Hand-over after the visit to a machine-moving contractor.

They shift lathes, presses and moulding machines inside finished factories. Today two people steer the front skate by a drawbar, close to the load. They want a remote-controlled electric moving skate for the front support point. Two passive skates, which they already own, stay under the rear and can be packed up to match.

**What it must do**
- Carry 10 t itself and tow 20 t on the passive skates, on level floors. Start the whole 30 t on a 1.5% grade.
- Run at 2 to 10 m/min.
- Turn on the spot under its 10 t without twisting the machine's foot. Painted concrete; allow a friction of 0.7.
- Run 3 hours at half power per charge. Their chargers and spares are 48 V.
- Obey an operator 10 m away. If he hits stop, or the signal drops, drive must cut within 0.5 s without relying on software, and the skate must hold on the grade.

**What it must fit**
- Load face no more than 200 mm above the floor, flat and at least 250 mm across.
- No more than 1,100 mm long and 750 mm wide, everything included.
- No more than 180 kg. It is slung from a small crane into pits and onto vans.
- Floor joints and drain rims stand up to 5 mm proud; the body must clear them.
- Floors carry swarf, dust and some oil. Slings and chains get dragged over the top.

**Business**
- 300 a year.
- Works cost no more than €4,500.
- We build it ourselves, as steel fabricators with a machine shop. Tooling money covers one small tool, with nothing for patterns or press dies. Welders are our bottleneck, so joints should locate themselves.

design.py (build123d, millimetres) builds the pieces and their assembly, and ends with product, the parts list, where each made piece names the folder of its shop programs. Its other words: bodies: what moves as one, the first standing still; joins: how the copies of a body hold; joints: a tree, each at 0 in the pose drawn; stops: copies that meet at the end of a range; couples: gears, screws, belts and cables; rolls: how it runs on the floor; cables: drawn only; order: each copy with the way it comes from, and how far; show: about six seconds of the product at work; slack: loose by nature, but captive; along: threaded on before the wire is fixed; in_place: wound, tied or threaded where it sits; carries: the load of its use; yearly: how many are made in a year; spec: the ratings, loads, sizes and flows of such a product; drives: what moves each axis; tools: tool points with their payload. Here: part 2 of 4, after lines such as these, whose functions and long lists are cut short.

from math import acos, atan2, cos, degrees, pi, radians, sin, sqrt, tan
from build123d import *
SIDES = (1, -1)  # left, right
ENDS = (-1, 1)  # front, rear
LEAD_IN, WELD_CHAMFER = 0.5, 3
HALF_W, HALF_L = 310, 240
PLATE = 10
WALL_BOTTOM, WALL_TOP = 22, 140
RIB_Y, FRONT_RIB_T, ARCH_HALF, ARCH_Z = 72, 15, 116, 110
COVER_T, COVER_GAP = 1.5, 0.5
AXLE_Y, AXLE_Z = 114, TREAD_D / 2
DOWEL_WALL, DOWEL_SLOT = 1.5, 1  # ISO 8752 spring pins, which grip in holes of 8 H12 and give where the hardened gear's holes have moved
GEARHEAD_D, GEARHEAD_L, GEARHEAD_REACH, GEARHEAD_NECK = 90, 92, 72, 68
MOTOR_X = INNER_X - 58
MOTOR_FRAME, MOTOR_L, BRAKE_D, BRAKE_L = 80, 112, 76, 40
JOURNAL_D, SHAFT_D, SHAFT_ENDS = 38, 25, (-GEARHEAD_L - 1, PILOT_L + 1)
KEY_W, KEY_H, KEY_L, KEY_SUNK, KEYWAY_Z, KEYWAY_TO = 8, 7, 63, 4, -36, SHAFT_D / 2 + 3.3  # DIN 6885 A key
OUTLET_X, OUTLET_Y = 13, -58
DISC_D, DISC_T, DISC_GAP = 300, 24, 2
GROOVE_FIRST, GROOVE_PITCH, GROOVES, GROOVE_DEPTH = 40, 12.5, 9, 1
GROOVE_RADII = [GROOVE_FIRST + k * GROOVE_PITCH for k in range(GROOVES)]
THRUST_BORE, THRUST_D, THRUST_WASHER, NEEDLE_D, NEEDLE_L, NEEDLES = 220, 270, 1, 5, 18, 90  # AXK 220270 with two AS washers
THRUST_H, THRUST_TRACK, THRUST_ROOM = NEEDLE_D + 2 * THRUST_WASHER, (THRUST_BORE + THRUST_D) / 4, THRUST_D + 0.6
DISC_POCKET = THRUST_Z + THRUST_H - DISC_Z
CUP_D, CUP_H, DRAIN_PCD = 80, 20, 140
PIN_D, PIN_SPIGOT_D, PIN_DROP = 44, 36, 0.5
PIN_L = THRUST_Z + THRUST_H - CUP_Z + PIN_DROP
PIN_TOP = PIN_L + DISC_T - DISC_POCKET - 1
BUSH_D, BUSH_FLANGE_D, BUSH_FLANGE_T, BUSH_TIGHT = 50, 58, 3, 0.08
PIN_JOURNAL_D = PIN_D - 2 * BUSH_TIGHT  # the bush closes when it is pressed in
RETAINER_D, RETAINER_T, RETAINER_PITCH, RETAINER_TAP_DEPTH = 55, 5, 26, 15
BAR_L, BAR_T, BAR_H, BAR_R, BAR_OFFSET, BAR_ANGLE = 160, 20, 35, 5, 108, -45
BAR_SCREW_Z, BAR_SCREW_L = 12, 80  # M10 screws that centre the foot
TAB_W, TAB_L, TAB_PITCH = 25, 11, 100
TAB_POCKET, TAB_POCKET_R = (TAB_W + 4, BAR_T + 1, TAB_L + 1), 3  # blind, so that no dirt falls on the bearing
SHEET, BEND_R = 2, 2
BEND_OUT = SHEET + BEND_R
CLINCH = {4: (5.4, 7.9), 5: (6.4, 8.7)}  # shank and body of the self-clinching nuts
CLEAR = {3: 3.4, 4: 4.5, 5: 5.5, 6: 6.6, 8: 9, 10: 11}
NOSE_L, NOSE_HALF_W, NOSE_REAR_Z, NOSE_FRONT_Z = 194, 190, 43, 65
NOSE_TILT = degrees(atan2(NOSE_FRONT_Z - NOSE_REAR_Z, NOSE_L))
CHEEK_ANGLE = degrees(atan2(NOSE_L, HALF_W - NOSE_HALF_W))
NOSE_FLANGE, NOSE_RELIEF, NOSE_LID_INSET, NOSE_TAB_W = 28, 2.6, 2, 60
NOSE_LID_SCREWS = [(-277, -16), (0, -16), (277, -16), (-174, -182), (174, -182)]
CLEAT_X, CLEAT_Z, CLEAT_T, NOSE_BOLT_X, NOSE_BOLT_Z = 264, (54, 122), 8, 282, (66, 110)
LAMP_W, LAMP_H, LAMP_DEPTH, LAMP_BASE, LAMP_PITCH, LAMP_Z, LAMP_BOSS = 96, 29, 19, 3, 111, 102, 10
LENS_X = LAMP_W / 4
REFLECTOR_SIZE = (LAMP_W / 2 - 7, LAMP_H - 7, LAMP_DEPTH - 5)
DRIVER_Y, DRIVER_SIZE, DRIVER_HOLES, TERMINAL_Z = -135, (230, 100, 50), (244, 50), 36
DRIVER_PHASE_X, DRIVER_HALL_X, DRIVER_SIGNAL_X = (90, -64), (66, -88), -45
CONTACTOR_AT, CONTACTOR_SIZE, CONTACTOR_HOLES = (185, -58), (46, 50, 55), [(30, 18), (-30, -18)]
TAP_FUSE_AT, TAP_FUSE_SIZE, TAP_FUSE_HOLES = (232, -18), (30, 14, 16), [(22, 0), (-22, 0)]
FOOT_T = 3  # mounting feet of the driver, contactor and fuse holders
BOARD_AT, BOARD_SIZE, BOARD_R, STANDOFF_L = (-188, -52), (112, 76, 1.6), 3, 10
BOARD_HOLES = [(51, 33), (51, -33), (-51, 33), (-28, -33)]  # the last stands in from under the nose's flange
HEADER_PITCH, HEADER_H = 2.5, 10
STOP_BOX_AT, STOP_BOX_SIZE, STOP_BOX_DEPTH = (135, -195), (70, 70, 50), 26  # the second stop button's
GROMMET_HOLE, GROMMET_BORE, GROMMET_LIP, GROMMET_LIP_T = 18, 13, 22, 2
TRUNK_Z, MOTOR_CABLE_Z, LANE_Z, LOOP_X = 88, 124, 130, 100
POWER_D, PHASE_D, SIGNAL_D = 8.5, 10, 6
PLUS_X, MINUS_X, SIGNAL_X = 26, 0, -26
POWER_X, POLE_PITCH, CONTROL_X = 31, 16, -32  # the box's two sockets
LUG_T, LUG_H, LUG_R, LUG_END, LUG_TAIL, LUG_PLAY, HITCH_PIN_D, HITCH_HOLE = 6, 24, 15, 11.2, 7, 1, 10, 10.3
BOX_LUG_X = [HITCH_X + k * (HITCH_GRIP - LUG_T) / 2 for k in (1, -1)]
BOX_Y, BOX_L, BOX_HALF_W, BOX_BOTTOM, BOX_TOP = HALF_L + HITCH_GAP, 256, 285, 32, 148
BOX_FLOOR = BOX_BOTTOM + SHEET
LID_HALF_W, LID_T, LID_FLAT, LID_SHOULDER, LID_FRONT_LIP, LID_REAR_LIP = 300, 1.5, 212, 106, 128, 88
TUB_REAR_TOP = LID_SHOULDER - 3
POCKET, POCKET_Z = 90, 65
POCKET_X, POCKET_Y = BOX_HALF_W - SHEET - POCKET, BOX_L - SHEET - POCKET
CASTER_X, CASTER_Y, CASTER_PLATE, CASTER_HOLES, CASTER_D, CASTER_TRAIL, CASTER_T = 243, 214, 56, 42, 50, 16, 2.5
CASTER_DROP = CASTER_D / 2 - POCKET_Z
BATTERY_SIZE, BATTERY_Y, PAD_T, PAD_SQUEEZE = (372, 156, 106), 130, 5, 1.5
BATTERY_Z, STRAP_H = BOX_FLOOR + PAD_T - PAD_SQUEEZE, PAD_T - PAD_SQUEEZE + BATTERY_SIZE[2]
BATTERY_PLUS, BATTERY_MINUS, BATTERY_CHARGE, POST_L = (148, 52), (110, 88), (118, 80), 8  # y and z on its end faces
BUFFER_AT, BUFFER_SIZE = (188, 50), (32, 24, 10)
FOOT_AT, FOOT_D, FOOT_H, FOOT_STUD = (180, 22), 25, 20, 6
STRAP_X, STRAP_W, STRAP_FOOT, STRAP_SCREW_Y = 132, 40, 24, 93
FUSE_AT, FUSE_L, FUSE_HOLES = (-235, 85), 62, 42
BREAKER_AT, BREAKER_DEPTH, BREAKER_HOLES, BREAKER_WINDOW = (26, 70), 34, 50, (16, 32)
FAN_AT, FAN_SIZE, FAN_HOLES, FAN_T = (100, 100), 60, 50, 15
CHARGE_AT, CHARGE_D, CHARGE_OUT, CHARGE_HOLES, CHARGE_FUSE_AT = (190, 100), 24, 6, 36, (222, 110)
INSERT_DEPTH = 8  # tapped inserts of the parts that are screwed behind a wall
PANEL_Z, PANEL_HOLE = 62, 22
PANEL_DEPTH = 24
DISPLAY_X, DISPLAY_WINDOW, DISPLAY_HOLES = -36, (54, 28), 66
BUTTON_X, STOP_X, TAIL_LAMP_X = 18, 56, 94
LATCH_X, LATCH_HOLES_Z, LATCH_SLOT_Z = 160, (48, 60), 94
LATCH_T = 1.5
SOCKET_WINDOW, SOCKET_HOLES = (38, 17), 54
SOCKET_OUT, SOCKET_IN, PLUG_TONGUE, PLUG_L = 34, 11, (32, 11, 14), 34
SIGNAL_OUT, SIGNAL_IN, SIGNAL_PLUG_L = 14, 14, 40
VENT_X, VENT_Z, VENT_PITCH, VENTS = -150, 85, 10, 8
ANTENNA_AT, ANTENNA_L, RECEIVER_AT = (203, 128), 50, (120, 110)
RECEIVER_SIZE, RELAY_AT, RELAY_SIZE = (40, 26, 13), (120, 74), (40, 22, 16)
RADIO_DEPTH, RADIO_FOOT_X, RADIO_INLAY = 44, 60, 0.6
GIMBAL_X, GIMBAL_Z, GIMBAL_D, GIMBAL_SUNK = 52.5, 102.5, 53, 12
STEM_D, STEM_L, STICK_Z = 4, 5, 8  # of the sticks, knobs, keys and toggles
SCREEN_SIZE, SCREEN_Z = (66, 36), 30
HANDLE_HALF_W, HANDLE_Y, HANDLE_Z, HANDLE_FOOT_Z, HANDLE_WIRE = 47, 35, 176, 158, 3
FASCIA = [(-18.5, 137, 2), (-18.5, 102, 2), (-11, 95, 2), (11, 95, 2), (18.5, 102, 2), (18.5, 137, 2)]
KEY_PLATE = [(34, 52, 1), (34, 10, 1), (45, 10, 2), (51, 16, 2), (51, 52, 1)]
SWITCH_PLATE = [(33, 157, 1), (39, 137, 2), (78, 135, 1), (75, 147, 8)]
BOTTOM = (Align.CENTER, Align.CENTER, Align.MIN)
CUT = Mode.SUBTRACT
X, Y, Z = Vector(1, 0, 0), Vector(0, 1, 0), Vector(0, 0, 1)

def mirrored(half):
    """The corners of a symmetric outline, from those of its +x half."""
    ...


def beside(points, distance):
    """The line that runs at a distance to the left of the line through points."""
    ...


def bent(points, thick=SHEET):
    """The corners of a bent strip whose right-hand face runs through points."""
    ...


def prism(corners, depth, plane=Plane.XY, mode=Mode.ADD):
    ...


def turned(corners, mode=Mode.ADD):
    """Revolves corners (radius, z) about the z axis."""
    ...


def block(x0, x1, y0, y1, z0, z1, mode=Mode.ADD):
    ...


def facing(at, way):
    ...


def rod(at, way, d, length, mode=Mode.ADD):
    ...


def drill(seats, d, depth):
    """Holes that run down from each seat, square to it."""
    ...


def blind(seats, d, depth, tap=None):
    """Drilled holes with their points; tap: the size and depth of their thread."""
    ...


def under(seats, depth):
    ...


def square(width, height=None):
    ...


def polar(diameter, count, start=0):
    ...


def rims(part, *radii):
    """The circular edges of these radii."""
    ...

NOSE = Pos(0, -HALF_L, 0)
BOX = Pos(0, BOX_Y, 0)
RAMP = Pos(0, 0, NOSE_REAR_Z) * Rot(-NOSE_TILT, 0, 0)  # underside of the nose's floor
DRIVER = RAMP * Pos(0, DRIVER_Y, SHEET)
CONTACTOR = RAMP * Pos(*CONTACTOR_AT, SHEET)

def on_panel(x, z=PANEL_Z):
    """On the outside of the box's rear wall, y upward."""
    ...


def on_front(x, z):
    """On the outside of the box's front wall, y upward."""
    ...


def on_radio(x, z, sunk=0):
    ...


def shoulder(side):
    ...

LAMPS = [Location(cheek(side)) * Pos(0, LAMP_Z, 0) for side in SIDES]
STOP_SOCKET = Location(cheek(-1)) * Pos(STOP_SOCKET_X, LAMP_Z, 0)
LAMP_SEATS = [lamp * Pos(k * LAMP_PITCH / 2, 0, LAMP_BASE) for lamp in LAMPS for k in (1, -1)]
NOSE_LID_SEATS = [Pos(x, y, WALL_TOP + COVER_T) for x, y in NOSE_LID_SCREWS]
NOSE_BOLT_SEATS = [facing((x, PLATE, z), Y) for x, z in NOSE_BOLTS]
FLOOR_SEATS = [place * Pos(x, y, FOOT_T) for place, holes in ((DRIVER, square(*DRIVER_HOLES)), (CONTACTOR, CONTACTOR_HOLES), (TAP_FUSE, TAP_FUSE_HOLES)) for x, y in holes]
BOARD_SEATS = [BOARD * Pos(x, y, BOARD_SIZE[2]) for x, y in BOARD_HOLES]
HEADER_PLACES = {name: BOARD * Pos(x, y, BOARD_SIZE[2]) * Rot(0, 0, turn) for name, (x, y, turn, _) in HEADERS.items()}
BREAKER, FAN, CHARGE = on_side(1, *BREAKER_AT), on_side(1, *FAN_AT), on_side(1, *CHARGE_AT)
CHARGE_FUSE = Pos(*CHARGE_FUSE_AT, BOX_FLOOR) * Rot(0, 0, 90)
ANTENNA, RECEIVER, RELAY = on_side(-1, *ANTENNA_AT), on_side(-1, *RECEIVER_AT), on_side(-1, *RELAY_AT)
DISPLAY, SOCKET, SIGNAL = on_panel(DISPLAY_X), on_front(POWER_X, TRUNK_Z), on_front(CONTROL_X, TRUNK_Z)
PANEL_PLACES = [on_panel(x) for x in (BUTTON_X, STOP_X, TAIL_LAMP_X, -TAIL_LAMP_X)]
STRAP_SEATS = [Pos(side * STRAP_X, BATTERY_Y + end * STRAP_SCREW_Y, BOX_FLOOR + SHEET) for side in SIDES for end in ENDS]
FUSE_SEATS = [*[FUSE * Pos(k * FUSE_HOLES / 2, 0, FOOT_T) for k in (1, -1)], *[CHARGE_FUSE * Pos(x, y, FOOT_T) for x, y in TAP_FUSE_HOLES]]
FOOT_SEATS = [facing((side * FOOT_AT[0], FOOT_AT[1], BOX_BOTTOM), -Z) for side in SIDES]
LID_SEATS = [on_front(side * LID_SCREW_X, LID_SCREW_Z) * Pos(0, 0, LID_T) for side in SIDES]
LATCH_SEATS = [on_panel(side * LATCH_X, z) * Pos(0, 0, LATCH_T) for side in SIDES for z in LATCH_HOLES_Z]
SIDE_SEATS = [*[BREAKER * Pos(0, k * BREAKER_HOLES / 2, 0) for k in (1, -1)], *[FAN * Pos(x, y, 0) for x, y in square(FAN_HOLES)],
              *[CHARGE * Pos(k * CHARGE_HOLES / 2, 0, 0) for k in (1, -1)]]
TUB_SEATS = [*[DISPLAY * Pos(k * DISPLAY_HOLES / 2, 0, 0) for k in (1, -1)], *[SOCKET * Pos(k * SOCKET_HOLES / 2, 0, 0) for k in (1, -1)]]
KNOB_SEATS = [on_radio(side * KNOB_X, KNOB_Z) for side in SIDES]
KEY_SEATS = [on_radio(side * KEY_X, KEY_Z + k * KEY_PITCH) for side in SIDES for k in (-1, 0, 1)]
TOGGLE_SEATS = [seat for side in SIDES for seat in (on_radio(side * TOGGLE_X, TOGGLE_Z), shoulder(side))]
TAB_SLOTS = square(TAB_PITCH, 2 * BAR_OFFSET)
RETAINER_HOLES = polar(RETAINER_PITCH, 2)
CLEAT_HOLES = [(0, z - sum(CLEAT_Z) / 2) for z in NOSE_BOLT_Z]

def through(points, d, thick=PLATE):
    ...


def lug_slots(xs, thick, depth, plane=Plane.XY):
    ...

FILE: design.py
def make_output_shaft():  # hollow
    with BuildPart() as shaft:
        rod((0, 0, SHAFT_ENDS[0]), Z, JOURNAL_D, SHAFT_ENDS[1] - SHAFT_ENDS[0])
        rod((0, 0, SHAFT_ENDS[0]), Z, SHAFT_D, SHAFT_ENDS[1] - SHAFT_ENDS[0], CUT)
        chamfer(rims(shaft, SHAFT_D / 2), 1)
        block(0, KEYWAY_TO, -KEY_W / 2, KEY_W / 2, *SHAFT_ENDS, CUT)
    return shaft.part


def make_key():
    with BuildPart() as key:
        with BuildSketch():
            SlotOverall(KEY_L, KEY_W)
        extrude(amount=KEY_H)
    return key.part


def make_motor():  # from its flange toward -y, the terminal box on top
    top = MOTOR_CABLE_Z - AXLE_Z
    with BuildPart() as motor:
        for corner, long in ((18, MOTOR_L), (8, 9)):
            with BuildSketch(Plane.XZ):
                RectangleRounded(MOTOR_FRAME, MOTOR_FRAME, corner)
            extrude(amount=long)
        block(-24, 24, -24, OUTLET_Y + 8, 30, top + 10)
        for k in (1, -1):
            rod((k * OUTLET_X, OUTLET_Y, top + 1), Y, 16, 8)
    return motor.part


def make_brake():
    with BuildPart() as brake:
        rod((0, 0, 0), -Y, BRAKE_D, BRAKE_L)
        fillet(brake.edges().filter_by(GeomType.CIRCLE).sort_by(Axis.Y)[0], 4)
        rod((-OUTLET_X, -10, 0), Z, 8, BRAKE_D / 2 + 2)
    return brake.part


# ---------------------------------------------------------------- turntable


def make_disc():
    with BuildPart() as disc:
        rod((0, 0, 0), Z, DISC_D, DISC_T)
        chamfer(rims(disc, DISC_D / 2).sort_by(Axis.Z)[-1], 1)
        rod((0, 0, 0), Z, THRUST_ROOM, DISC_POCKET, CUT)  # for the thrust bearing
        chamfer(rims(disc, THRUST_ROOM / 2).sort_by(Axis.Z)[0], LEAD_IN)
        through([(0, 0)], PIN_SPIGOT_D, DISC_T)
        for r in GROOVE_RADII:
            turned([(r - GROOVE_DEPTH, DISC_T), (r, DISC_T - GROOVE_DEPTH), (r + GROOVE_DEPTH, DISC_T)], CUT)
        with BuildSketch(Plane.XY.offset(DISC_T)):
            with Locations(*TAB_SLOTS):
                RectangleRounded(*TAB_POCKET[:2], TAB_POCKET_R)
            with Locations(*[(y, x) for x, y in TAB_SLOTS]):
                RectangleRounded(*TAB_POCKET[1::-1], TAB_POCKET_R)
        extrude(amount=-TAB_POCKET[2], mode=CUT)
    return disc.part


def make_centre_pin():  # plug-welded into the disc from above; it takes the towing force
    journal, spigot = PIN_JOURNAL_D / 2, PIN_SPIGOT_D / 2 - 0.03
    with BuildPart() as pin:
        turned([(0, 0), (journal - 1, 0), (journal, 1), (journal, PIN_L), (spigot, PIN_L), (spigot, PIN_TOP - WELD_CHAMFER), (spigot - WELD_CHAMFER, PIN_TOP), (0, PIN_TOP)])
        blind([facing((x, y, 0), -Z) for x, y in RETAINER_HOLES], 6.8, RETAINER_TAP_DEPTH + 4, (8, RETAINER_TAP_DEPTH))
    return pin.part


def make_pin_bush():
    tight, top = (BUSH_D + BUSH_TIGHT) / 2, CUP_H + BUSH_FLANGE_T
    with BuildPart() as bush:
        turned([(PIN_D / 2, 0), (tight, 0), (tight, CUP_H), (BUSH_FLANGE_D / 2, CUP_H), (BUSH_FLANGE_D / 2, top), (PIN_D / 2, top)])
        chamfer([rims(bush, tight).sort_by(Axis.Z)[0], rims(bush, PIN_D / 2).sort_by(Axis.Z)[-1]], LEAD_IN)
    return bush.part


def make_retainer():
    with BuildPart() as retainer:
        rod((0, 0, 0), Z, RETAINER_D, RETAINER_T)
        through(RETAINER_HOLES, CLEAR[8], RETAINER_T)
    return retainer.part


def make_stop_bar():  # lifts out of the disc when the load needs the whole face
    with BuildPart() as bar:
        near, far = (TAB_PITCH - TAB_W) / 2, (TAB_PITCH + TAB_W) / 2
        prism(mirrored([(near, 0), (near, -TAB_L, 3), (far, -TAB_L, 3), (far, 0), (BAR_L / 2, 0, 2), (BAR_L / 2, BAR_H, BAR_R)]), BAR_T)
        through([(0, BAR_SCREW_Z)], 10, BAR_T)
    return bar.part


def make_needle_cage():
    with BuildPart() as cage:
        turned([(THRUST_BORE / 2, -1.5), (THRUST_D / 2, -1.5), (THRUST_D / 2, 1.5), (THRUST_BORE / 2, 1.5)])
        with PolarLocations(THRUST_TRACK, NEEDLES):
            Cylinder(NEEDLE_D / 2, NEEDLE_L, rotation=(0, 90, 0))
    return cage.part


# ---------------------------------------------------------------- nose

NOSE_PLAN = [(-HALF_W, 0), (-NOSE_HALF_W, -NOSE_L), (NOSE_HALF_W, -NOSE_L), (HALF_W, 0)]


def nose_plan(inset, rear):
    """The +x half of the nose's plan at an inset from its faces, ending at y = rear."""
    corner = beside(NOSE_PLAN, inset)[2]
    return [corner, (corner[0] + (rear - corner[1]) / tan(radians(CHEEK_ANGLE)), rear)]


def make_nose_wall():  # the bend reliefs at its two top corners are filled with weld but drawn open
    short = 1.5  # the cheeks end square, just ahead of the front plate
    end = (HALF_W - short * cos(radians(CHEEK_ANGLE)), -short * sin(radians(CHEEK_ANGLE)))
    plan = [(-end[0], end[1]), *NOSE_PLAN[1:3], end]
    root = WALL_TOP - BEND_OUT - 1
    with BuildPart() as wall:
        prism(bent(plan), root)
        for k, (a, b) in enumerate(zip(plan, plan[1:])):  # the flanges that carry the lid
            run = Vector(b) - Vector(a)
            way = run.normalized()
            across = Plane(Vector(a) + way * NOSE_RELIEF, x_dir=Z.cross(way), z_dir=way)
            prism(bent([(NOSE_FLANGE, WALL_TOP), (0, WALL_TOP), (0, root)]), run.length - 2 * NOSE_RELIEF, across)
        for side in SIDES:  # their mitres
            with Locations(Pos(side * NOSE_HALF_W, -NOSE_L, WALL_TOP) * Rot(0, 0, side * CHEEK_ANGLE / 2) * Pos(0, BEND_OUT + 1, 0)):
                Box(1, 2 * NOSE_FLANGE, 2 * SHEET, align=(Align.CENTER, Align.MIN, Align.CENTER), mode=CUT)
        block(-HALF_W, HALF_W, -COVER_GAP, NOSE_FLANGE, WALL_TOP - SHEET, WALL_TOP, CUT)
        split(bisect_by=Plane(RAMP))
        drill(under(NOSE_LID_SEATS, COVER_T), CLINCH[5][0], SHEET)
        drill(under(LAMP_SEATS, LAMP_BASE), CLINCH[4][0], SHEET)
        drill(LAMPS, LAMP_BOSS + 0.4, SHEET)
        drill([STOP_SOCKET], PANEL_HOLE + 0.3, SHEET)
    return wall.part


def make_nose_floor():  # with the rear wall, and a tab for the lid's middle screw
    back_half, back_top = HALF_W - 4, WALL_TOP - BEND_OUT - 3
    slant = cos(radians(NOSE_TILT))
    plan = [(x, y / slant) for x, y in nose_plan(SHEET, -9)]
    with BuildPart() as floor:
        profile = [(-NOSE_L, NOSE_FRONT_Z), (0, NOSE_REAR_Z), (0, WALL_TOP), (-NOSE_FLANGE, WALL_TOP)]
        prism(bent(profile), 2 * back_half, Plane.YZ.offset(-back_half))
        for side in SIDES:
            block(side * NOSE_TAB_W / 2, side * HALF_W, -NOSE_FLANGE, 0, back_top, WALL_TOP, CUT)
            block(side * plan[1][0], side * HALF_W, -10, 0, 0, NOSE_REAR_Z + 10, CUT)
            trim = [(0, plan[0][1]), (*plan[0], 2), plan[1], (HALF_W, plan[1][1]), (HALF_W, -2 * NOSE_L), (0, -2 * NOSE_L)]
            prism([(side * c[0], *c[1:]) for c in trim], 3 * SHEET, Plane(RAMP).offset(-SHEET), CUT)
        with BuildSketch(Plane.XZ):  # room for the grommets
            with Locations(((PLUS_X + SIGNAL_X) / 2, TRUNK_Z)):
                SlotCenterToCenter(PLUS_X - SIGNAL_X, GROMMET_LIP + 4)
            with Locations(*[(side * MOTOR_X, WALL_TOP) for side in SIDES]):
                RectangleRounded(2 * OUTLET_X + GROMMET_LIP + 4, 2 * (WALL_TOP - MOTOR_CABLE_Z) + GROMMET_LIP + 4, 8)
        extrude(amount=SHEET, mode=CUT)
        drill(under(NOSE_BOLT_SEATS, PLATE), CLEAR[8], SHEET)
        drill(under(NOSE_LID_SEATS, COVER_T), CLINCH[5][0], SHEET)
        drill(under(FLOOR_SEATS, FOOT_T), CLINCH[5][0], SHEET)
        drill(under(BOARD_SEATS, BOARD_SIZE[2] + STANDOFF_L - SHEET), 4.2, SHEET)
    return floor.part


def make_nose_cleat():  # welded into a rear corner, it takes the cheek's pull straight to two bolts; its origin lies between them
    cheek_x, half = nose_plan(SHEET, -SHEET - CLEAT_T)[1][0], (CLEAT_Z[1] - CLEAT_Z[0]) / 2
    with BuildPart() as cleat:
        block(CLEAT_X - NOSE_BOLT_X, cheek_x - NOSE_BOLT_X, -half, half, 0, CLEAT_T)
        through(CLEAT_HOLES, 8, CLEAT_T)
    return cleat.part


def make_nose_lid():
    with BuildPart() as lid:
        prism(mirrored([(x, y, 2) for x, y in nose_plan(NOSE_LID_INSET, -COVER_GAP)]), COVER_T)
        through(NOSE_LID_SCREWS, CLEAR[5], COVER_T)
    return lid.part


def make_lamp_base():
    with BuildPart() as base:
        ear = LAMP_PITCH / 2 + 10
        prism(mirrored([(LAMP_W / 2, -LAMP_H / 2, 3), (ear, 0, 7), (LAMP_W / 2, LAMP_H / 2, 3)]), LAMP_BASE)
        through([(k * LAMP_PITCH / 2, 0) for k in (1, -1)], CLEAR[4], LAMP_BASE)
        through(square(LAMP_W + 6, 15), 2, LAMP_BASE)
        rod((0, 0, 0), -Z, LAMP_BOSS, SHEET + 4)
    return base.part


def make_lamp_lens():
    with BuildPart() as lens:
        with BuildSketch():
            with GridLocations(2 * LENS_X, 1, 2, 1):
                RectangleRounded(LAMP_W / 2 - 0.5, LAMP_H, 6)
        extrude(amount=LAMP_DEPTH)
        fillet(lens.edges().group_by(Axis.Z)[-1], 2)
        block(-6, 6, 2 - LAMP_H / 2, LAMP_H / 2 - 2, 0, LAMP_DEPTH - 3)
        with BuildSketch():
            with GridLocations(2 * LENS_X, 1, 2, 1):
                RectangleRounded(*REFLECTOR_SIZE[:2], 4)
        extrude(amount=REFLECTOR_SIZE[2], mode=CUT)
        with BuildSketch(Plane.XY.offset(LAMP_DEPTH)):  # the oval windows
            with GridLocations(2 * LENS_X, 1, 2, 1):
                SlotOverall(40, 21)
                SlotOverall(35, 16, mode=CUT)
        extrude(amount=-1.5, mode=CUT)
        with Locations((LENS_X, 0, 2), (-LENS_X, 0, 2)):  # flutes above and below
            with GridLocations(3, LAMP_H, 12, 2):
                Box(1.4, 1.6, LAMP_DEPTH - 6, align=BOTTOM, mode=CUT)
    return lens.part


def make_lamp_reflector():  # with its three LEDs
    with BuildPart() as reflector:
        with BuildSketch():
            RectangleRounded(*REFLECTOR_SIZE[:2], 4)
        extrude(amount=REFLECTOR_SIZE[2])
        with BuildSketch(Plane.XY.offset(REFLECTOR_SIZE[2])):
            SlotOverall(37, 18)
        extrude(amount=-6, mode=CUT)
        with Locations((0, 0, REFLECTOR_SIZE[2] - 6)):
            with GridLocations(10, 1, 3, 1):
                Cone(4.5, 3, 4, align=BOTTOM)
    return reflector.part


# ---------------------------------------------------------------- electrics in the nose

DRIVER_REAR = DRIVER_SIZE[1] / 2 + POST_L


def make_motor_driver():
    w, l, h = DRIVER_SIZE
    with BuildPart() as driver:
        block(-w / 2, w / 2, -l / 2, l / 2, 0, h)
        block(-w / 2 - 14, w / 2 + 14, -l / 2, l / 2, 0, FOOT_T)
        with Locations((0, -6, h)):  # fins
            with GridLocations(10, 1, 22, 1):
                Box(6, l - 12, 16, mode=CUT)
        through(square(*DRIVER_HOLES), CLEAR[5], FOOT_T)
        for x, wide in (*[(x, 22) for x in DRIVER_PHASE_X], *[(x, 14) for x in DRIVER_HALL_X], (DRIVER_SIGNAL_X, 12), (MINUS_X, 18)):
            block(x - wide / 2, x + wide / 2, l / 2, DRIVER_REAR, TERMINAL_Z - 7, TERMINAL_Z + 7)
        block(w / 2, w / 2 + POST_L, -9, 9, TERMINAL_Z - 7, TERMINAL_Z + 7)
    return driver.part


def make_contactor():
    w, l, h = CONTACTOR_SIZE
    with BuildPart() as contactor:
        block(-w / 2, w / 2, -l / 2, l / 2, 0, h)
        fillet(contactor.edges().filter_by(Axis.Z), 6)
        block(-w / 2 - 14, w / 2 + 14, -l / 2, l / 2, 0, FOOT_T)
        through(CONTACTOR_HOLES, CLEAR[5], FOOT_T)
        rod((0, 0, TERMINAL_Z), -X, 16, w / 2 + POST_L)
        rod((0, 0, TERMINAL_Z), -Y, 16, l / 2 + POST_L)
        block(-6, 6, -3, 3, h, h + 4)  # coil plug
    return contactor.part


def make_blade_fuse():
    w, l, h = TAP_FUSE_SIZE
    with BuildPart() as holder:
        Box(w, l, h, align=BOTTOM)
        Box(w + 26, l, FOOT_T, align=BOTTOM)
        through(TAP_FUSE_HOLES, CLEAR[5], FOOT_T)
    return holder.part


def cable_tie(d):  # strain relief against a grommet
    with BuildPart() as tie:
        turned([(d / 2, 0), (d / 2 + 1.3, 0), (d / 2 + 1.3, 4.8), (d / 2, 4.8)])
        block(-3, 3, d / 2 + 0.5, d / 2 + 6, 0, 6)
    return tie.part


def make_control_board():
    with BuildPart() as board:
        with BuildSketch():
            RectangleRounded(*BOARD_SIZE[:2], BOARD_R)
        extrude(amount=BOARD_SIZE[2])
        through(BOARD_HOLES, 3.2, BOARD_SIZE[2])
    return board.part


def header(poles):  # JST XH header with its plug
    half = ((poles - 1) * HEADER_PITCH + 4.9) / 2
    with BuildPart() as plug:
        block(-half, half, -3.4, 2.35, 0, 7)
        block(0.8 - half, half - 0.8, -2.6, 1.6, 7, HEADER_H)
    return plug.part


def make_grommet():
    r, hole, lip = GROMMET_BORE / 2, GROMMET_HOLE / 2, GROMMET_LIP / 2
    with BuildPart() as grommet:
        turned([(r, -GROMMET_LIP_T), (lip, -GROMMET_LIP_T, 1), (lip, 0), (hole, 0), (hole, PLATE), (lip, PLATE), (lip, PLATE + GROMMET_LIP_T, 1), (r, PLATE + GROMMET_LIP_T)])
    return grommet.part


# ---------------------------------------------------------------- battery box

LID_LINE = [(BOX_L + LID_T + 0.5, LID_REAR_LIP), (BOX_L + LID_T + 0.5, LID_SHOULDER), (LID_FLAT, BOX_TOP), (-LID_T, BOX_TOP), (-LID_T, LID_FRONT_LIP)]


def window(place, size, radius=1):
    with BuildSketch(Plane(place)) as sketch:
        RectangleRounded(*size, radius)
    extrude(sketch.sketch, -SHEET, mode=CUT)


def make_box_tub():
    flare = LID_HALF_W - 2
    with BuildPart() as tub:
        prism(bent([(0, BOX_TOP - 4), (0, BOX_BOTTOM), (BOX_L, BOX_BOTTOM), (BOX_L, TUB_REAR_TOP)]), 2 * BOX_HALF_W, Plane.YZ.offset(-BOX_HALF_W))
        for side in SIDES:
            prism([(side * BOX_HALF_W, POCKET_Z), (side * flare, TUB_REAR_TOP, 2), (side * BOX_HALF_W, TUB_REAR_TOP)], SHEET, Plane.XZ.offset(-BOX_L))
            block(side * (POCKET_X + SHEET), side * LID_HALF_W, POCKET_Y + SHEET, BOX_L, 0, POCKET_Z, CUT)
        drill(under(STRAP_SEATS, SHEET) + under(FUSE_SEATS, FOOT_T) + under(LID_SEATS, LID_T) + FOOT_SEATS, CLINCH[5][0], SHEET)
        drill(under(LATCH_SEATS, LATCH_T), CLINCH[4][0], SHEET)
        drill(TUB_SEATS, CLEAR[4], SHEET)
        drill([*PANEL_PLACES, SIGNAL], PANEL_HOLE + 0.3, SHEET)
        window(DISPLAY, DISPLAY_WINDOW)
        window(SOCKET, SOCKET_WINDOW)
        lug_slots([side * x for side in SIDES for x in BOX_LUG_X], LUG_T, -SHEET, Plane.XZ)
        with BuildSketch(Plane(on_front(VENT_X, VENT_Z))):  # air inlet
            with GridLocations(VENT_PITCH, 1, VENTS, 1):
                SlotOverall(50, 4, rotation=90)
        extrude(amount=-SHEET, mode=CUT)
    return tub.part


def box_side(side):
    inside = beside(LID_LINE, LID_T + 0.2)
    slope = (inside[2][1] - inside[1][1]) / (inside[1][0] - inside[2][0])
    rear, top = BOX_L - SHEET, BOX_TOP - LID_T
    prism([(SHEET, BOX_FLOOR, BEND_R), (POCKET_Y + SHEET, BOX_FLOOR), (POCKET_Y + SHEET, POCKET_Z, 1), (rear, POCKET_Z),
           (rear, inside[1][1] + slope * (inside[1][0] - rear)), (inside[2][0] - 0.2, top, 4), (SHEET, top, 1)],
          SHEET, Plane.YZ.offset(side * (BOX_HALF_W - SHEET / 2) - SHEET / 2))


def make_left_box_side():  # with the fan's grille, the breaker and the charging socket
    with BuildPart() as wall:
        box_side(1)
        drill(SIDE_SEATS, CLEAR[4], SHEET)
        drill([CHARGE], CHARGE_D + 0.4, SHEET)
        window(BREAKER, BREAKER_WINDOW)
        with BuildSketch(Plane(FAN)):
            for r in (27, 20, 13):
                Circle(r)
                Circle(r - 4, mode=CUT)
            Rectangle(FAN_SIZE, 3, mode=CUT)
            Rectangle(3, FAN_SIZE, mode=CUT)
        extrude(amount=-SHEET, mode=CUT)
    return wall.part


def make_right_box_side():
    with BuildPart() as wall:
        box_side(-1)
        drill([ANTENNA], 6.5, SHEET)
    return wall.part


def make_caster_pocket():  # its origin lies under its inner corner
    top, relief = POCKET_Z + SHEET, BEND_OUT + 1
    with BuildPart() as pocket:
        block(relief, POCKET, relief, POCKET, POCKET_Z, top)
        flange = bent([(relief, top), (0, top), (0, BOX_FLOOR)])
        prism(flange, POCKET - relief, Plane.YZ.offset(relief))
        prism(flange, POCKET - relief, Plane.XZ.offset(-POCKET))
        for x, y in ((POCKET, 0), (0, POCKET)):  # clear of the tub's bend
            with Locations((x, y, BOX_FLOOR)):
                Box(3 * SHEET, 3 * SHEET, 3 * SHEET, mode=CUT)
        drill([Pos(CASTER_X - POCKET_X + x, CASTER_Y - POCKET_Y + y, top) for x, y in square(CASTER_HOLES)], CLINCH[5][0], SHEET)
    return pocket.part


def make_box_lid():
    with BuildPart() as lid:
        prism(bent(LID_LINE, LID_T), 2 * LID_HALF_W, Plane.YZ.offset(-LID_HALF_W))
        drill(LID_SEATS, CLEAR[5], LID_T)
        for side in SIDES:  # for the latches' hooks
            window(on_panel(side * LATCH_X, LATCH_SLOT_Z) * Pos(0, 0, LID_T + 0.5), (16, 4))
    return lid.part


def make_battery_strap():
    half = BATTERY_SIZE[1] / 2 + 0.3
    with BuildPart() as strap:
        prism(bent([(-half - STRAP_FOOT, 0), (-half, 0), (-half, STRAP_H), (half, STRAP_H), (half, 0), (half + STRAP_FOOT, 0)]), STRAP_W, Plane.YZ.offset(-STRAP_W / 2))
        through([(0, end * STRAP_SCREW_Y) for end in ENDS], CLEAR[5], SHEET)
    return strap.part


def make_battery_pad():  # EPDM sponge under each strap, squeezed 30%
    with BuildPart() as pad:
        with BuildSketch():
            RectangleRounded(STRAP_W, BATTERY_SIZE[1] - 6, 5)
        extrude(amount=PAD_T)
    return pad.part


def make_battery_buffer():  # EPDM sponge between each end of the pack and a caster pocket, squeezed 30%
    with BuildPart() as buffer:
        with BuildSketch():
            RectangleRounded(*BUFFER_SIZE[:2], 5)
        extrude(amount=BUFFER_SIZE[2])
    return buffer.part


# ---------------------------------------------------------------- bought parts of the box


def make_box_foot():  # clear of the floor until the box is unhitched
    with BuildPart() as foot:
        turned([(0, 0), (FOOT_D / 2, 0), (FOOT_D / 2 - 2, FOOT_H, 3), (0, FOOT_H)])
        shank(5, FOOT_STUD)
    return foot.part


def make_battery():
    w, l, h = BATTERY_SIZE
    with BuildPart() as pack:
        block(-w / 2, w / 2, -l / 2, l / 2, 0, h)
        fillet(pack.edges(), 3)
        for y, z in (BATTERY_PLUS, BATTERY_MINUS):
            rod((-w / 2, y - BATTERY_Y, z - BATTERY_Z), -X, 16, POST_L)
        rod((w / 2, BATTERY_CHARGE[0] - BATTERY_Y, BATTERY_CHARGE[1] - BATTERY_Z), X, 12, POST_L)
    return pack.part


def make_fuse_holder():
    with BuildPart() as holder:
        block(-13, 13, -FUSE_L / 2, FUSE_L / 2, 0, 28)
        fillet(holder.edges().group_by(Axis.Z)[-1], 3)
        block(-FUSE_HOLES / 2 - 7, FUSE_HOLES / 2 + 7, -8, 8, 0, FOOT_T)
        through([(k * FUSE_HOLES / 2, 0) for k in (1, -1)], CLEAR[5], FOOT_T)
    return holder.part


INSERTS = {"Breaker": [(0, k * BREAKER_HOLES / 2) for k in (1, -1)], "Fan": square(FAN_HOLES), "Charging socket": polar(CHARGE_HOLES, 2),
           "Display": polar(DISPLAY_HOLES, 2), "Power socket": polar(SOCKET_HOLES, 2)}


def inserts(name):
    drill([Pos(x, y, -SHEET) for x, y in INSERTS[name]], 4, INSERT_DEPTH)


def make_breaker():
    w, h = BREAKER_WINDOW
    with BuildPart() as breaker:
        block(-14, 14, -31, 31, -SHEET - BREAKER_DEPTH, -SHEET)
        block(0.5 - w / 2, w / 2 - 0.5, 0.5 - h / 2, h / 2 - 0.5, -SHEET, 2)
        block(-4, 4, 2, 8, 2, 12)  # handle
        for z in (BATTERY_PLUS[1], TRUNK_Z):
            rod((0, z - BREAKER_AT[1], -SHEET - BREAKER_DEPTH), -Z, 14, POST_L)
        inserts("Breaker")
    return breaker.part


def make_fan():
    with BuildPart() as fan:
        with BuildSketch(Plane.XY.offset(-SHEET)):
            RectangleRounded(FAN_SIZE, FAN_SIZE, 4)
            Circle(FAN_SIZE / 2 - 2, mode=CUT)
        extrude(amount=-FAN_T)
        rod((0, 0, -SHEET - 2), -Z, 24, FAN_T - 2)
        with Locations((0, 0, -SHEET - FAN_T)):
            for turn in (0, 90):
                Box(FAN_SIZE, 3, 2, rotation=(0, 0, turn), align=BOTTOM)
        with Locations((0, 0, -SHEET - 7)):
            with PolarLocations(18.5, 7):
                Box(16, 11, 1, rotation=(35, 0, 0))
        inserts("Fan")
    return fan.part


def make_charging_socket():
    with BuildPart() as socket:
        with BuildSketch(Plane.XY.offset(-SHEET)):
            SlotOverall(CHARGE_HOLES + 12, CHARGE_D + 6)
        extrude(amount=-INSERT_DEPTH - 1)
        rod((0, 0, CHARGE_OUT), -Z, CHARGE_D, 32)
        drill([Pos(x, y, CHARGE_OUT) for x, y in polar(10, 3, 90)], 3.5, 10)
        inserts("Charging socket")
    return socket.part


def make_charging_cap():  # stretched 3% over the socket
    r = 0.97 * CHARGE_D / 2
    with BuildPart() as cap:
        turned([(r, 0.5), (r + 1.5, 0.5), (r + 1.5, CHARGE_OUT + 2, 1), (0, CHARGE_OUT + 2), (0, CHARGE_OUT), (r, CHARGE_OUT)])
        block(-4, 4, -r - 7, -r, CHARGE_OUT, CHARGE_OUT + 2)
    return cap.part


def make_display():
    w, h = DISPLAY_WINDOW
    with BuildPart() as display:
        block(-DISPLAY_HOLES / 2 - 5, DISPLAY_HOLES / 2 + 5, -h / 2 - 2, h / 2 + 2, -PANEL_DEPTH, -SHEET)
        block(0.5 - w / 2, w / 2 - 0.5, 0.5 - h / 2, h / 2 - 0.5, -SHEET, 2)
        block(-22, 14, -10, 10, 1.2, 2, CUT)
        rod((20, 0, 2), Z, 5, 1)
        inserts("Display")
    return display.part


def panel_part(head):
    """A round part with an M22 thread; head: its corners outside the wall."""
    with BuildPart() as part:
        turned([(0, -PANEL_DEPTH), (9, -PANEL_DEPTH), (9, -14), (PANEL_HOLE / 2, -14), (PANEL_HOLE / 2, 0), *head])
    return part.part


def make_power_button():
    return panel_part([(12.5, 0), (12.5, 1), (11, 2.5), (9, 2.5), (9, 1.5), (8.5, 1.5), (8.5, 3), (0, 3)])


def make_stop_button():
    return panel_part([(14, 0), (14, 6), (9, 6), (9, 12), (17, 12), (17, 19, 4), (0, 22)])


def make_stop_box():  # holds the second stop button on the outside of the machine, by its magnet foot
    with BuildPart() as box:
        Box(*STOP_BOX_SIZE, align=BOTTOM)
        fillet(box.edges().filter_by(Axis.Z), 6)
        drill([Pos(0, 0, STOP_BOX_SIZE[2])], PANEL_HOLE, STOP_BOX_DEPTH)
    return box.part

def make_tail_lamp():
    return panel_part([(13, 0), (13, 6), (10, 6), (10, 4), (6, 7, 4), (0, 7)])


def make_signal_socket():
    with BuildPart() as socket:
        turned([(0, -SIGNAL_IN), (PANEL_HOLE / 2, -SIGNAL_IN), (PANEL_HOLE / 2, 0), (13, 0), (13, 3), (10, 3), (10, SIGNAL_OUT), (0, SIGNAL_OUT)])
    return socket.part


def make_signal_plug():  # with its coupling nut
    with BuildPart() as plug:
        turned([(10, 5), (12, 5), (12, 20), (9, 22), (9, 38), (6, 42), (6, 5 + SIGNAL_PLUG_L), (0, 5 + SIGNAL_PLUG_L), (0, SIGNAL_OUT), (10, SIGNAL_OUT)])
    return plug.part


def make_panel_nut():
    with BuildPart() as nut:
        with BuildSketch():
            RegularPolygon(13, 6, major_radius=False)
            Circle(PANEL_HOLE / 2, mode=CUT)
        extrude(amount=3)
    return nut.part


def make_power_socket():
    w, h = SOCKET_WINDOW[0] - 1, SOCKET_WINDOW[1] - 1
    with BuildPart() as socket:
        block(-w / 2, w / 2, -h / 2, h / 2, -SHEET, SOCKET_OUT)
        block(-SOCKET_HOLES / 2 - 6, SOCKET_HOLES / 2 + 6, -12, 12, -SOCKET_IN, -SHEET)
        with Locations((0, 0, SOCKET_OUT - PLUG_TONGUE[2])):
            Box(*PLUG_TONGUE, align=BOTTOM, mode=CUT)
        inserts("Power socket")
    return socket.part


def make_power_plug():
    w, h = SOCKET_WINDOW[0] - 1, SOCKET_WINDOW[1] - 1
    with BuildPart() as plug:
        block(-w / 2, w / 2, -h / 2, h / 2, SOCKET_OUT, SOCKET_OUT + PLUG_L)
        with Locations((0, 0, SOCKET_OUT - PLUG_TONGUE[2])):
            Box(*PLUG_TONGUE, align=BOTTOM)
    return plug.part


def wall_module(size):
    with BuildPart() as module:
        with Locations((0, 0, -SHEET - size[2])):
            Box(*size, align=BOTTOM)
        fillet(module.edges().filter_by(Axis.Z), 2)
    return module.part


def make_antenna():
    with BuildPart() as antenna:
        rod((0, 0, -10), Z, 6, 10)
        rod((0, 0, 0), Z, 10, 2)
        rod((0, 0, 2), Z, 8, 7)
        rod((0, 0, 5.5), -Y, 5, ANTENNA_L)
    return antenna.part


def make_latch():  # its origin lies on the wall behind the lid's slot; base, lever and sprung hook are drawn shut, as one piece
    low, hook = LATCH_HOLES_Z[0] - LATCH_SLOT_Z - 6, -2
    with BuildPart() as latch:
        block(-11, 11, low, -12, 0, LATCH_T)
        for k in (1, -1):
            block(k * 9.5, k * 11, low + 4, -14, 0, 9)
        block(-11, 11, -27, -14, 7.5, 9)
        block(-7, 7, -15, hook + 1.5, 7, 8.5)
        block(-7, 7, hook, hook + 1.5, 0.3, 8.5)
        through([(0, z - LATCH_SLOT_Z) for z in LATCH_HOLES_Z], CLEAR[4], LATCH_T)
    return latch.part


def make_caster_plate():
    with BuildPart() as plate:
        with BuildSketch():
            RectangleRounded(CASTER_PLATE, CASTER_PLATE, 5)
        extrude(amount=-CASTER_T)
        drill([Pos(x, y, 0) for x, y in square(CASTER_HOLES)], CLEAR[5], CASTER_T)
        turned([(0, -CASTER_T), (18, -CASTER_T), (18, -6), (5, -6), (5, -10.2), (8, -10.2), (8, -12), (0, -12)])
    return plate.part


def make_caster_fork():
    with BuildPart() as fork:
        rod((0, 0, -6), -Z, 38, 4)
        for x in (11, -13):
            prism([(-13, -9), (13, -9), (CASTER_TRAIL + 10, CASTER_DROP - 7, 6), (CASTER_TRAIL - 7, CASTER_DROP - 7, 6)], 2, Plane.YZ.offset(x))
        rod((-14, CASTER_TRAIL, CASTER_DROP), X, 8, 28)
        drill([Pos(0, 0, -6)], 10.1, 4)
    return fork.part


def make_caster_wheel():
    with BuildPart() as wheel:
        turned([(4.05, -10.5), (8, -10.5), (8, -7), (17, -7), (17, -10), (CASTER_D / 2, -10, 5), (CASTER_D / 2, 10, 5), (17, 10), (17, 7), (8, 7), (8, 10.5), (4.05, 10.5)])
    return wheel.part


# ---------------------------------------------------------------- transmitter


def flipped(corners, side):
    return [(side * c[0], *c[1:]) for c in corners]


def make_transmitter_case():
    face = Plane.XZ.offset(-RADIO_INLAY)
    with BuildPart() as case:
        prism(mirrored([(82, 5, 14), (86, 70, 300), (86, 132, 100), (83, 153, 8), (42, 168, 120)]), RADIO_DEPTH, Plane.XZ.offset(-RADIO_DEPTH))
        fillet(case.faces().sort_by(Axis.Y)[0].edges() + case.faces().sort_by(Axis.Y)[-1].edges(), 4)
        prism(mirrored([(41, 162), (33, 176, 3), (26, 178, 2), (20, 186, 2)]), 18, Plane.XZ.offset(-28))  # aerial
        prism(mirrored([(19, 171, 1), (23, 177, 1), (18, 184, 1)]), RADIO_INLAY, Plane.XZ.offset(-10 - RADIO_INLAY), CUT)
        for side in SIDES:
            block(side * (RADIO_FOOT_X - 7), side * (RADIO_FOOT_X + 7), 0, RADIO_DEPTH, 0, 9)
            rod((side * GIMBAL_X, -1.5, GIMBAL_Z), Y, GIMBAL_D + 4, 1.5)
            drill([on_radio(side * GIMBAL_X, GIMBAL_Z, -1.5)], GIMBAL_D, GIMBAL_SUNK + 1.5)
            prism(flipped(KEY_PLATE, side), RADIO_INLAY, face, CUT)
            prism(flipped(SWITCH_PLATE, side), RADIO_INLAY, face, CUT)
            rod((side * HANDLE_HALF_W, HANDLE_Y, HANDLE_FOOT_Z), Z, HANDLE_WIRE, 20, CUT)
            with Locations(shoulder(side)):
                Cylinder(4.5, 6, align=BOTTOM, mode=CUT)
        drill(KNOB_SEATS + KEY_SEATS + TOGGLE_SEATS, STEM_D, STEM_L)
        prism(FASCIA, RADIO_INLAY, face, CUT)
        block(-SCREEN_SIZE[0] / 2, SCREEN_SIZE[0] / 2, 0, 2, SCREEN_Z - SCREEN_SIZE[1] / 2, SCREEN_Z + SCREEN_SIZE[1] / 2, CUT)
        with BuildSketch(Plane.XZ):  # trims, power key and strap eye
            with Locations((0, 62.5)):
                with GridLocations(81, 1, 2, 1):
                    SlotOverall(14, 5)
            with Locations((0, 83)):
                with GridLocations(30, 1, 2, 1):
                    SlotOverall(13, 5, rotation=90)
            with Locations((0, 69)):
                RectangleRounded(20, 17, 5)
            with Locations((0, 86)):
                RectangleRounded(13, 5, 2)
        extrude(amount=1.8)
        with BuildSketch(Plane.XZ):  # grip grooves
            for side in SIDES:
                with Locations(*[(side * 72, 20 + 9 * k) for k in range(5)]):
                    SlotOverall(24, 2.4, rotation=side * 22)
        extrude(amount=-1, mode=CUT)
        for side in SIDES:  # creases round the middle panel and the grips
            for line in ([(0, 160), (24, 160), (28, 140), (21, 128), (21, 57), (0, 57)], [(83, 72), (59, 59), (54, 10)]):
                prism(flipped(line + beside(line, 1)[::-1], side), RADIO_INLAY, face, CUT)
    return case.part


def inlay(corners):
    with BuildPart() as plate:
        prism(corners, RADIO_INLAY, Plane.XZ.offset(-RADIO_INLAY))
        drill(KEY_SEATS + TOGGLE_SEATS[::2], STEM_D, RADIO_INLAY)
    return plate.part


def make_transmitter_screen():
    with BuildPart() as screen:
        Box(*SCREEN_SIZE, 1.5, align=BOTTOM)
    return screen.part


def make_gimbal():
    r = GIMBAL_D / 2
    with BuildPart() as gimbal:
        turned([(0, 0), (r, 0), (r, GIMBAL_SUNK + 1.5), (r - 2, GIMBAL_SUNK + 1.5), (r - 6, 4), (0, 4)])
        with BuildSketch(Plane.YZ.offset(-18)):
            with Locations((0, 4)):
                Circle(12)
            split(bisect_by=Plane.XZ.offset(-2), keep=Keep.BOTTOM)
        extrude(amount=36)
        block(-13, 13, -4.5, 4.5, STICK_Z, 20, CUT)
        drill([Pos(0, 0, STICK_Z)], STEM_D, STEM_L)
    return gimbal.part


STEM = [(0, -STEM_L), (STEM_D / 2, -STEM_L), (STEM_D / 2, 0)]


def make_stick():
    with BuildPart() as stick:
        turned([*STEM[:2], (STEM_D / 2, 16), (4, 17), (4, 23), (3.5, 23.5), (4.5, 25), (4.5, 30), (2.5, 30), (2.5, 29), (0, 29)])
    return stick.part


def make_transmitter_knob():
    with BuildPart() as knob:
        turned([*STEM, (6, 0), (6, 2), (5, 3), (4.5, 11, 1), (0, 11)])
    return knob.part


def make_transmitter_key():
    with BuildPart() as key:
        turned([*STEM, (4.6, 0), (4.6, 2, 1), (0, 2)])
    return key.part


def make_toggle():
    with BuildPart() as toggle:
        turned([*STEM, (4.5, 0), (4.5, 3), (3, 3), (3, 5), (1.5, 5), (2.6, 17, 1), (0, 17)])
    return toggle.part


def make_transmitter_handle():
    with BuildPart() as handle:
        with BuildLine(Plane.XZ) as path:
            FilletPolyline(*mirrored([(HANDLE_HALF_W, HANDLE_FOOT_Z), (HANDLE_HALF_W, HANDLE_Z)]), radius=7)
        with BuildSketch(Plane((HANDLE_HALF_W, 0, HANDLE_FOOT_Z))):
            Circle(HANDLE_WIRE / 2)
        sweep(path=path.wire())
    return handle.part


# ---------------------------------------------------------------- standard parts


def shank(d, length):
    turned([(0, 0), (d / 2, 0), (d / 2, 0.6 - length), (d / 2 - 0.6, -length), (0, -length)])


def hexagon(across, z0, z1, mode=Mode.ADD):
    prism(polar(across / cos(radians(30)), 6), z1 - z0, Plane.XY.offset(z0), mode)


def pan_screw(d, length):  # ISO 7045
    head, high = {3: (5.6, 2.4), 4: (8, 3.1), 5: (9.5, 3.7)}[d]
    with BuildPart() as screw:
        shank(d, length)
        turned([(0, 0), (head / 2, 0), (head / 2, high, 0.55 * high), (0, high)])
        with Locations((0, 0, high)):
            for turn in (0, 90):
                Box(0.9 * d, 0.2 * d, high, rotation=(0, 0, turn), mode=CUT)
    return screw.part


def cap_screw(d, length):  # ISO 4762
    head, key = {6: (10, 5), 8: (13, 6)}[d]
    with BuildPart() as screw:
        shank(d, length)
        turned([(0, 0), (head / 2, 0), (head / 2, 0.9 * d), (0.45 * head, d), (0, d)])
        hexagon(key, 0.45 * d, d, CUT)
    return screw.part


def hex_bolt(d, length):  # ISO 4017
    across, high = {5: (8, 3.5), 8: (13, 5.3), 10: (16, 6.4)}[d]
    with BuildPart() as bolt:
        hexagon(across, 0, high)
        turned([(across / 2, high), (across, high - across * 0.29), (across, high)], CUT)
        shank(d, length)
    return bolt.part


def tube(bore, outside, length):
    with BuildPart() as ring:
        turned([(bore / 2, 0), (outside / 2, 0), (outside / 2, length), (bore / 2, length)])
    return ring.part


def dowel(d, length):  # ISO 8752, as fitted
    with BuildPart() as pin:
        rod((0, 0, 0), Z, d, length)
        chamfer(rims(pin, d / 2), d / 10)
        rod((0, 0, 0), Z, d - 2 * DOWEL_WALL, length, CUT)
        block(0, d, -DOWEL_SLOT / 2, DOWEL_SLOT / 2, 0, length, CUT)
    return pin.part


def clinch_nut(d):
    neck, body = CLINCH[d]
    with BuildPart() as nut:
        turned([(d / 2, -0.9), (neck / 2, -0.9), (neck / 2, 0), (body / 2, 0), (body / 2, 2), (d / 2, 2)])
    return nut.part


def make_antenna_nut():  # ISO 4035
    with BuildPart() as nut:
        hexagon(10, 0, 3)
        through([(0, 0)], 6, 3)
    return nut.part


def make_pin_clip():  # DIN 6799
    with BuildPart() as clip:
        turned([(4, 0), (8, 0), (8, 1), (4, 1)])
        prism([(0, 0), (8, -7), (8, 7)], 1, mode=CUT)
    return clip.part


# ---------------------------------------------------------------- cables


def cable(d, colour, *corners, frame=Pos(), body="frame", first=None):
    """A cable along corners, each rounded to a radius of 3.3 cable diameters; first: the body of its first end."""
    points = [(frame * Pos(Vector(c))).position for c in corners]
    ways = [(b - a).normalized() for a, b in zip(points, points[1:])]
    stops = [(points[0], ways[0])]
    for corner, before, after in zip(points[1:], ways, ways[1:]):
        cut = max(3.3 * d * tan(radians(before.get_angle(after)) / 2), d / 2)
        stops += [(corner - before * cut, before), (corner + after * cut, after)]
    stops.append((points[-1], ways[-1]))
    return {"d": d, "finish": f"{colour} rubber",
            "through": [[first if first and not k else body, [round(v, 2) for v in p], [round(v, 3) for v in w]] for k, (p, w) in enumerate(stops)]}


def at(place, x=0, y=0, z=0):
    return (place * Pos(x, y, z)).position


INSIDE_NOSE = -HALF_L - 6
SOCKET_Y = BOX_Y - SOCKET_OUT - PLUG_L


def into_header(name, lane=LANE_Z, pole=0):
    """The last two corners of a lead that comes down into a header of the control board."""
    place = NOSE * HEADER_PLACES[name] * Pos(pole * HEADER_PITCH / 2, 0, 0)
    return [at(place, z=lane - place.position.Z), at(place, z=HEADER_H)]


def into_driver(x, lead=18):
    return [at(NOSE * DRIVER, x, DRIVER_REAR + lead, TERMINAL_Z), at(NOSE * DRIVER, x, DRIVER_REAR, TERMINAL_Z)]


def service_loop(x0, x1, side, rise, rear):
    """Slack behind the cross rib, by which a plug follows the unpinned box out through its window."""
    far, front = side * LOOP_X, RIB_Y + 40.5
    return [(x0, rear, TRUNK_Z), (far, rear, TRUNK_Z + rise), (far, front, TRUNK_Z + rise), (x1, front, TRUNK_Z), (x1, RIB_Y - GROMMET_LIP_T - 2.4, TRUNK_Z)]


def trunk(pole, x):
    """From one pole of the power plug to the cross rib's grommet."""
    start = POWER_X + pole * POLE_PITCH / 2
    return [(start, SOCKET_Y, TRUNK_Z), *service_loop(start, x, pole, 40 * (pole < 0), SOCKET_Y - 29)]


def motor_leads(k):
    x, y, z = SIDES[k] * MOTOR_X, OUTLET_Y - GEARHEAD_REACH, MOTOR_CABLE_Z
    brake_y, lane = -GEARHEAD_REACH - MOTOR_L - 10, into_header(("J4", "J5")[k], LANE_Z - 5 - 4 * k)
    hall_x, brake_x = x - OUTLET_X - 3.3, x - OUTLET_X + 1  # side by side in one grommet
    return [cable(PHASE_D, "black", (x + OUTLET_X, y, z), (x + OUTLET_X, INSIDE_NOSE - 10, z), *into_driver(DRIVER_PHASE_X[k])),
            cable(5, "grey", (hall_x, y, z - 1.5), (hall_x, INSIDE_NOSE - 4, z - 1.5), *into_driver(DRIVER_HALL_X[k])),
            cable(3, "white", (brake_x, brake_y, AXLE_Z + BRAKE_D / 2 + 2), (brake_x, brake_y, z + 3), (brake_x, INSIDE_NOSE - 8, z + 3), (brake_x, lane[0].Y, lane[0].Z), *lane)]


def lamp_lead(k, *corners):
    lamp = NOSE * LAMPS[k]
    return cable(3, "black", at(lamp, z=-SHEET - 4), at(lamp, z=-24), *corners)


def panel_link(a, b):
    """A loop from the back of one part of the rear panel to the back of the next."""
    y = BOX_L - PANEL_DEPTH
    return cable(3, "black", (a, y, PANEL_Z), (a, y - 16, PANEL_Z), (b, y - 16, PANEL_Z), (b, y, PANEL_Z), frame=BOX, body="box")


def in_box(d, colour, *corners):
    return cable(d, colour, *corners, frame=BOX, body="box")


COIL = NOSE * CONTACTOR
STUD_IN, STUD_OUT = -CONTACTOR_SIZE[0] / 2 - POST_L, -CONTACTOR_SIZE[1] / 2 - POST_L
BATTERY_END, CHARGE_BACK = BATTERY_SIZE[0] / 2 + POST_L, CHARGE_OUT - 32
BREAKER_STUD = BOX_HALF_W - SHEET - BREAKER_DEPTH - POST_L
RECEIVER_X = SHEET + RECEIVER_SIZE[2] / 2 - BOX_HALF_W
PANEL_BACK = BOX_L - PANEL_DEPTH

# Rails
#   48 V, 60 A (80 A peak): battery, 100 A fuse, 80 A breaker, power plug, contactor, motor driver; 16 mm2 leads, both ways.
#   48 V, 2 A control: from the contactor's input stud by a 3 A fuse to J1 and F1 of the control board, and through the power button to the converter.
#   12 V, 1.5 A: converter on the board, for four lamps, the fan and the stop relay K1.   5 V, 0.2 A: regulator on the board, for its chips and the radio.
#   54.6 V, 10 A charging: capped socket, 15 A fuse, the pack's protection board.
# Stop circuit: the contactor's coil, the precharge and both brakes are fed through two channels in series, and either one stops the skate.
#   Channel 1, 48 V: the two stop buttons' first contacts.
#   Channel 2, the earth side of K1's coil: the buttons' second contacts, the charging socket's break contact and the radio stop relay. That relay
#     opens without the controller, within 0.2 s, when the transmitter's shoulder switch is thrown or its signal is lost: this is the stop under a load.
#   A short between the channels blows F1. The controller reads both channels and the stop switch, and a watchdog drops its outputs if it hangs.
#   It closes the contactor only after the shoulder switch has been reset with the sticks centred, and the driver has charged through R13;
#     a driver that stays charged after a stop shows a welded contactor, and bars the next start.
# Loads and inputs
#   Motors (20 A, 60 A peak at low speed): driver channels 1 and 2, by 3 x 4 mm2 phase cables; Hall sensors: the driver, by 5-core cables.
#   Brakes (48 V, 0.3 A): board J4 and J5.   Contactor coil and precharge: J8.   Nose lamps: J6 and J7.   Driver commands: J3.   Second stop button: J9.
#   Receiver, radio stop relay, buttons, display, tail lamps and fan: the 10-core control cable, from J2 to the signal plug.
#   Leads pass the grommets with their contacts crimped on; the contacts are clicked into their housings afterwards.
CABLES = [
    in_box(POWER_D, "red", (-BATTERY_END, *BATTERY_PLUS), (FUSE_AT[0], *BATTERY_PLUS), (FUSE_AT[0], FUSE_AT[1] + FUSE_L / 2, BATTERY_PLUS[1])),
    in_box(POWER_D, "red", (FUSE_AT[0], FUSE_AT[1] - FUSE_L / 2, BATTERY_PLUS[1]), (FUSE_AT[0], 22, BATTERY_PLUS[1]), (150, 22, BATTERY_PLUS[1]),
           (210, BREAKER_AT[0], BATTERY_PLUS[1]), (BREAKER_STUD, BREAKER_AT[0], BATTERY_PLUS[1])),
    in_box(POWER_D, "red", (BREAKER_STUD, BREAKER_AT[0], TRUNK_Z), (215, BREAKER_AT[0], TRUNK_Z), (140, 42, TRUNK_Z),
           (POWER_X + POLE_PITCH / 2, 42, TRUNK_Z), (POWER_X + POLE_PITCH / 2, SOCKET_IN, TRUNK_Z)),
    in_box(POWER_D, "black", (-BATTERY_END, *BATTERY_MINUS), (-226, *BATTERY_MINUS), (-226, 42, TRUNK_Z), (POWER_X - POLE_PITCH / 2, 42, TRUNK_Z), (POWER_X - POLE_PITCH / 2, SOCKET_IN, TRUNK_Z)),
    in_box(6, "black", (BATTERY_END, *BATTERY_CHARGE), (CHARGE_FUSE_AT[0], *BATTERY_CHARGE), at(CHARGE_FUSE, 8, 0, TAP_FUSE_SIZE[2])),
    in_box(6, "black", at(CHARGE_FUSE, -8, 0, TAP_FUSE_SIZE[2]), at(CHARGE_FUSE, -8, 0, 70), (CHARGE_FUSE_AT[0], CHARGE_AT[0], CHARGE_AT[1] + 4), at(CHARGE, 0, 4, CHARGE_BACK)),
    in_box(4, "grey", (CONTROL_X - 4, SIGNAL_IN, TRUNK_Z + 3), (CONTROL_X - 4, 28, TRUNK_Z + 3), (-180, 28, RECEIVER_AT[1]), (RECEIVER_X, 28, RECEIVER_AT[1]),
           (RECEIVER_X, RECEIVER_AT[0] - RECEIVER_SIZE[0] / 2, RECEIVER_AT[1])),
    in_box(3, "grey", (RECEIVER_X, RECEIVER_AT[0], RECEIVER_AT[1] - RECEIVER_SIZE[1] / 2), (RECEIVER_X, RELAY_AT[0], RELAY_AT[1] + RELAY_SIZE[1] / 2)),
    in_box(3, "yellow", (RECEIVER_X, RELAY_AT[0] + RELAY_SIZE[0] / 2, RELAY_AT[1]), (RECEIVER_X, 152, RELAY_AT[1]), (-230, 221, 90),
           (STOP_X - 3, 221, 90), (STOP_X - 3, 221, PANEL_Z + 5), (STOP_X - 3, PANEL_BACK, PANEL_Z + 5)),
    in_box(3, "yellow", (STOP_X + 3, PANEL_BACK, PANEL_Z + 5), (STOP_X + 3, 221, PANEL_Z + 5), (STOP_X + 3, 221, 96), (242, 221, 96), (242, CHARGE_AT[0] + 6, 96), at(CHARGE, 6, -4, CHARGE_BACK)),
    in_box(2, "black", (RECEIVER_X, RECEIVER_AT[0] + RECEIVER_SIZE[0] / 2, RECEIVER_AT[1]), (RECEIVER_X, 155, RECEIVER_AT[1]), (-258, 180, ANTENNA_AT[1]),
           (-258, *ANTENNA_AT), (10 - BOX_HALF_W, *ANTENNA_AT)),
    in_box(5, "grey", (CONTROL_X + 3, SIGNAL_IN, TRUNK_Z - 3), (CONTROL_X + 3, 31, TRUNK_Z - 3), (CONTROL_X + 3, 31, 122), (-210, 31, 122), (-210, 214, 122), (-165, 214, 110),
           (-TAIL_LAMP_X - 30, 214, PANEL_Z + 4), (-TAIL_LAMP_X - 4, 214, PANEL_Z + 2), (-TAIL_LAMP_X - 4, PANEL_BACK, PANEL_Z + 2)),
    panel_link(4 - TAIL_LAMP_X, DISPLAY_X - 20), panel_link(DISPLAY_X + 20, BUTTON_X - 4), panel_link(BUTTON_X + 4, STOP_X - 4), panel_link(STOP_X + 4, TAIL_LAMP_X - 4),
    in_box(3, "black", (TAIL_LAMP_X + 4, PANEL_BACK, PANEL_Z), (TAIL_LAMP_X + 4, 216, PANEL_Z), (170, 216, 80), (230, 216, 80), (230, FAN_AT[0], FAN_AT[1]),
           (BOX_HALF_W - SHEET - FAN_T, *FAN_AT)),
    cable(POWER_D, "red", *trunk(1, PLUS_X), (PLUS_X, INSIDE_NOSE - 28, TRUNK_Z), (100, INSIDE_NOSE - 28, TRUNK_Z), at(COIL, STUD_IN - 20, 0, TERMINAL_Z), at(COIL, STUD_IN, 0, TERMINAL_Z), first="box"),
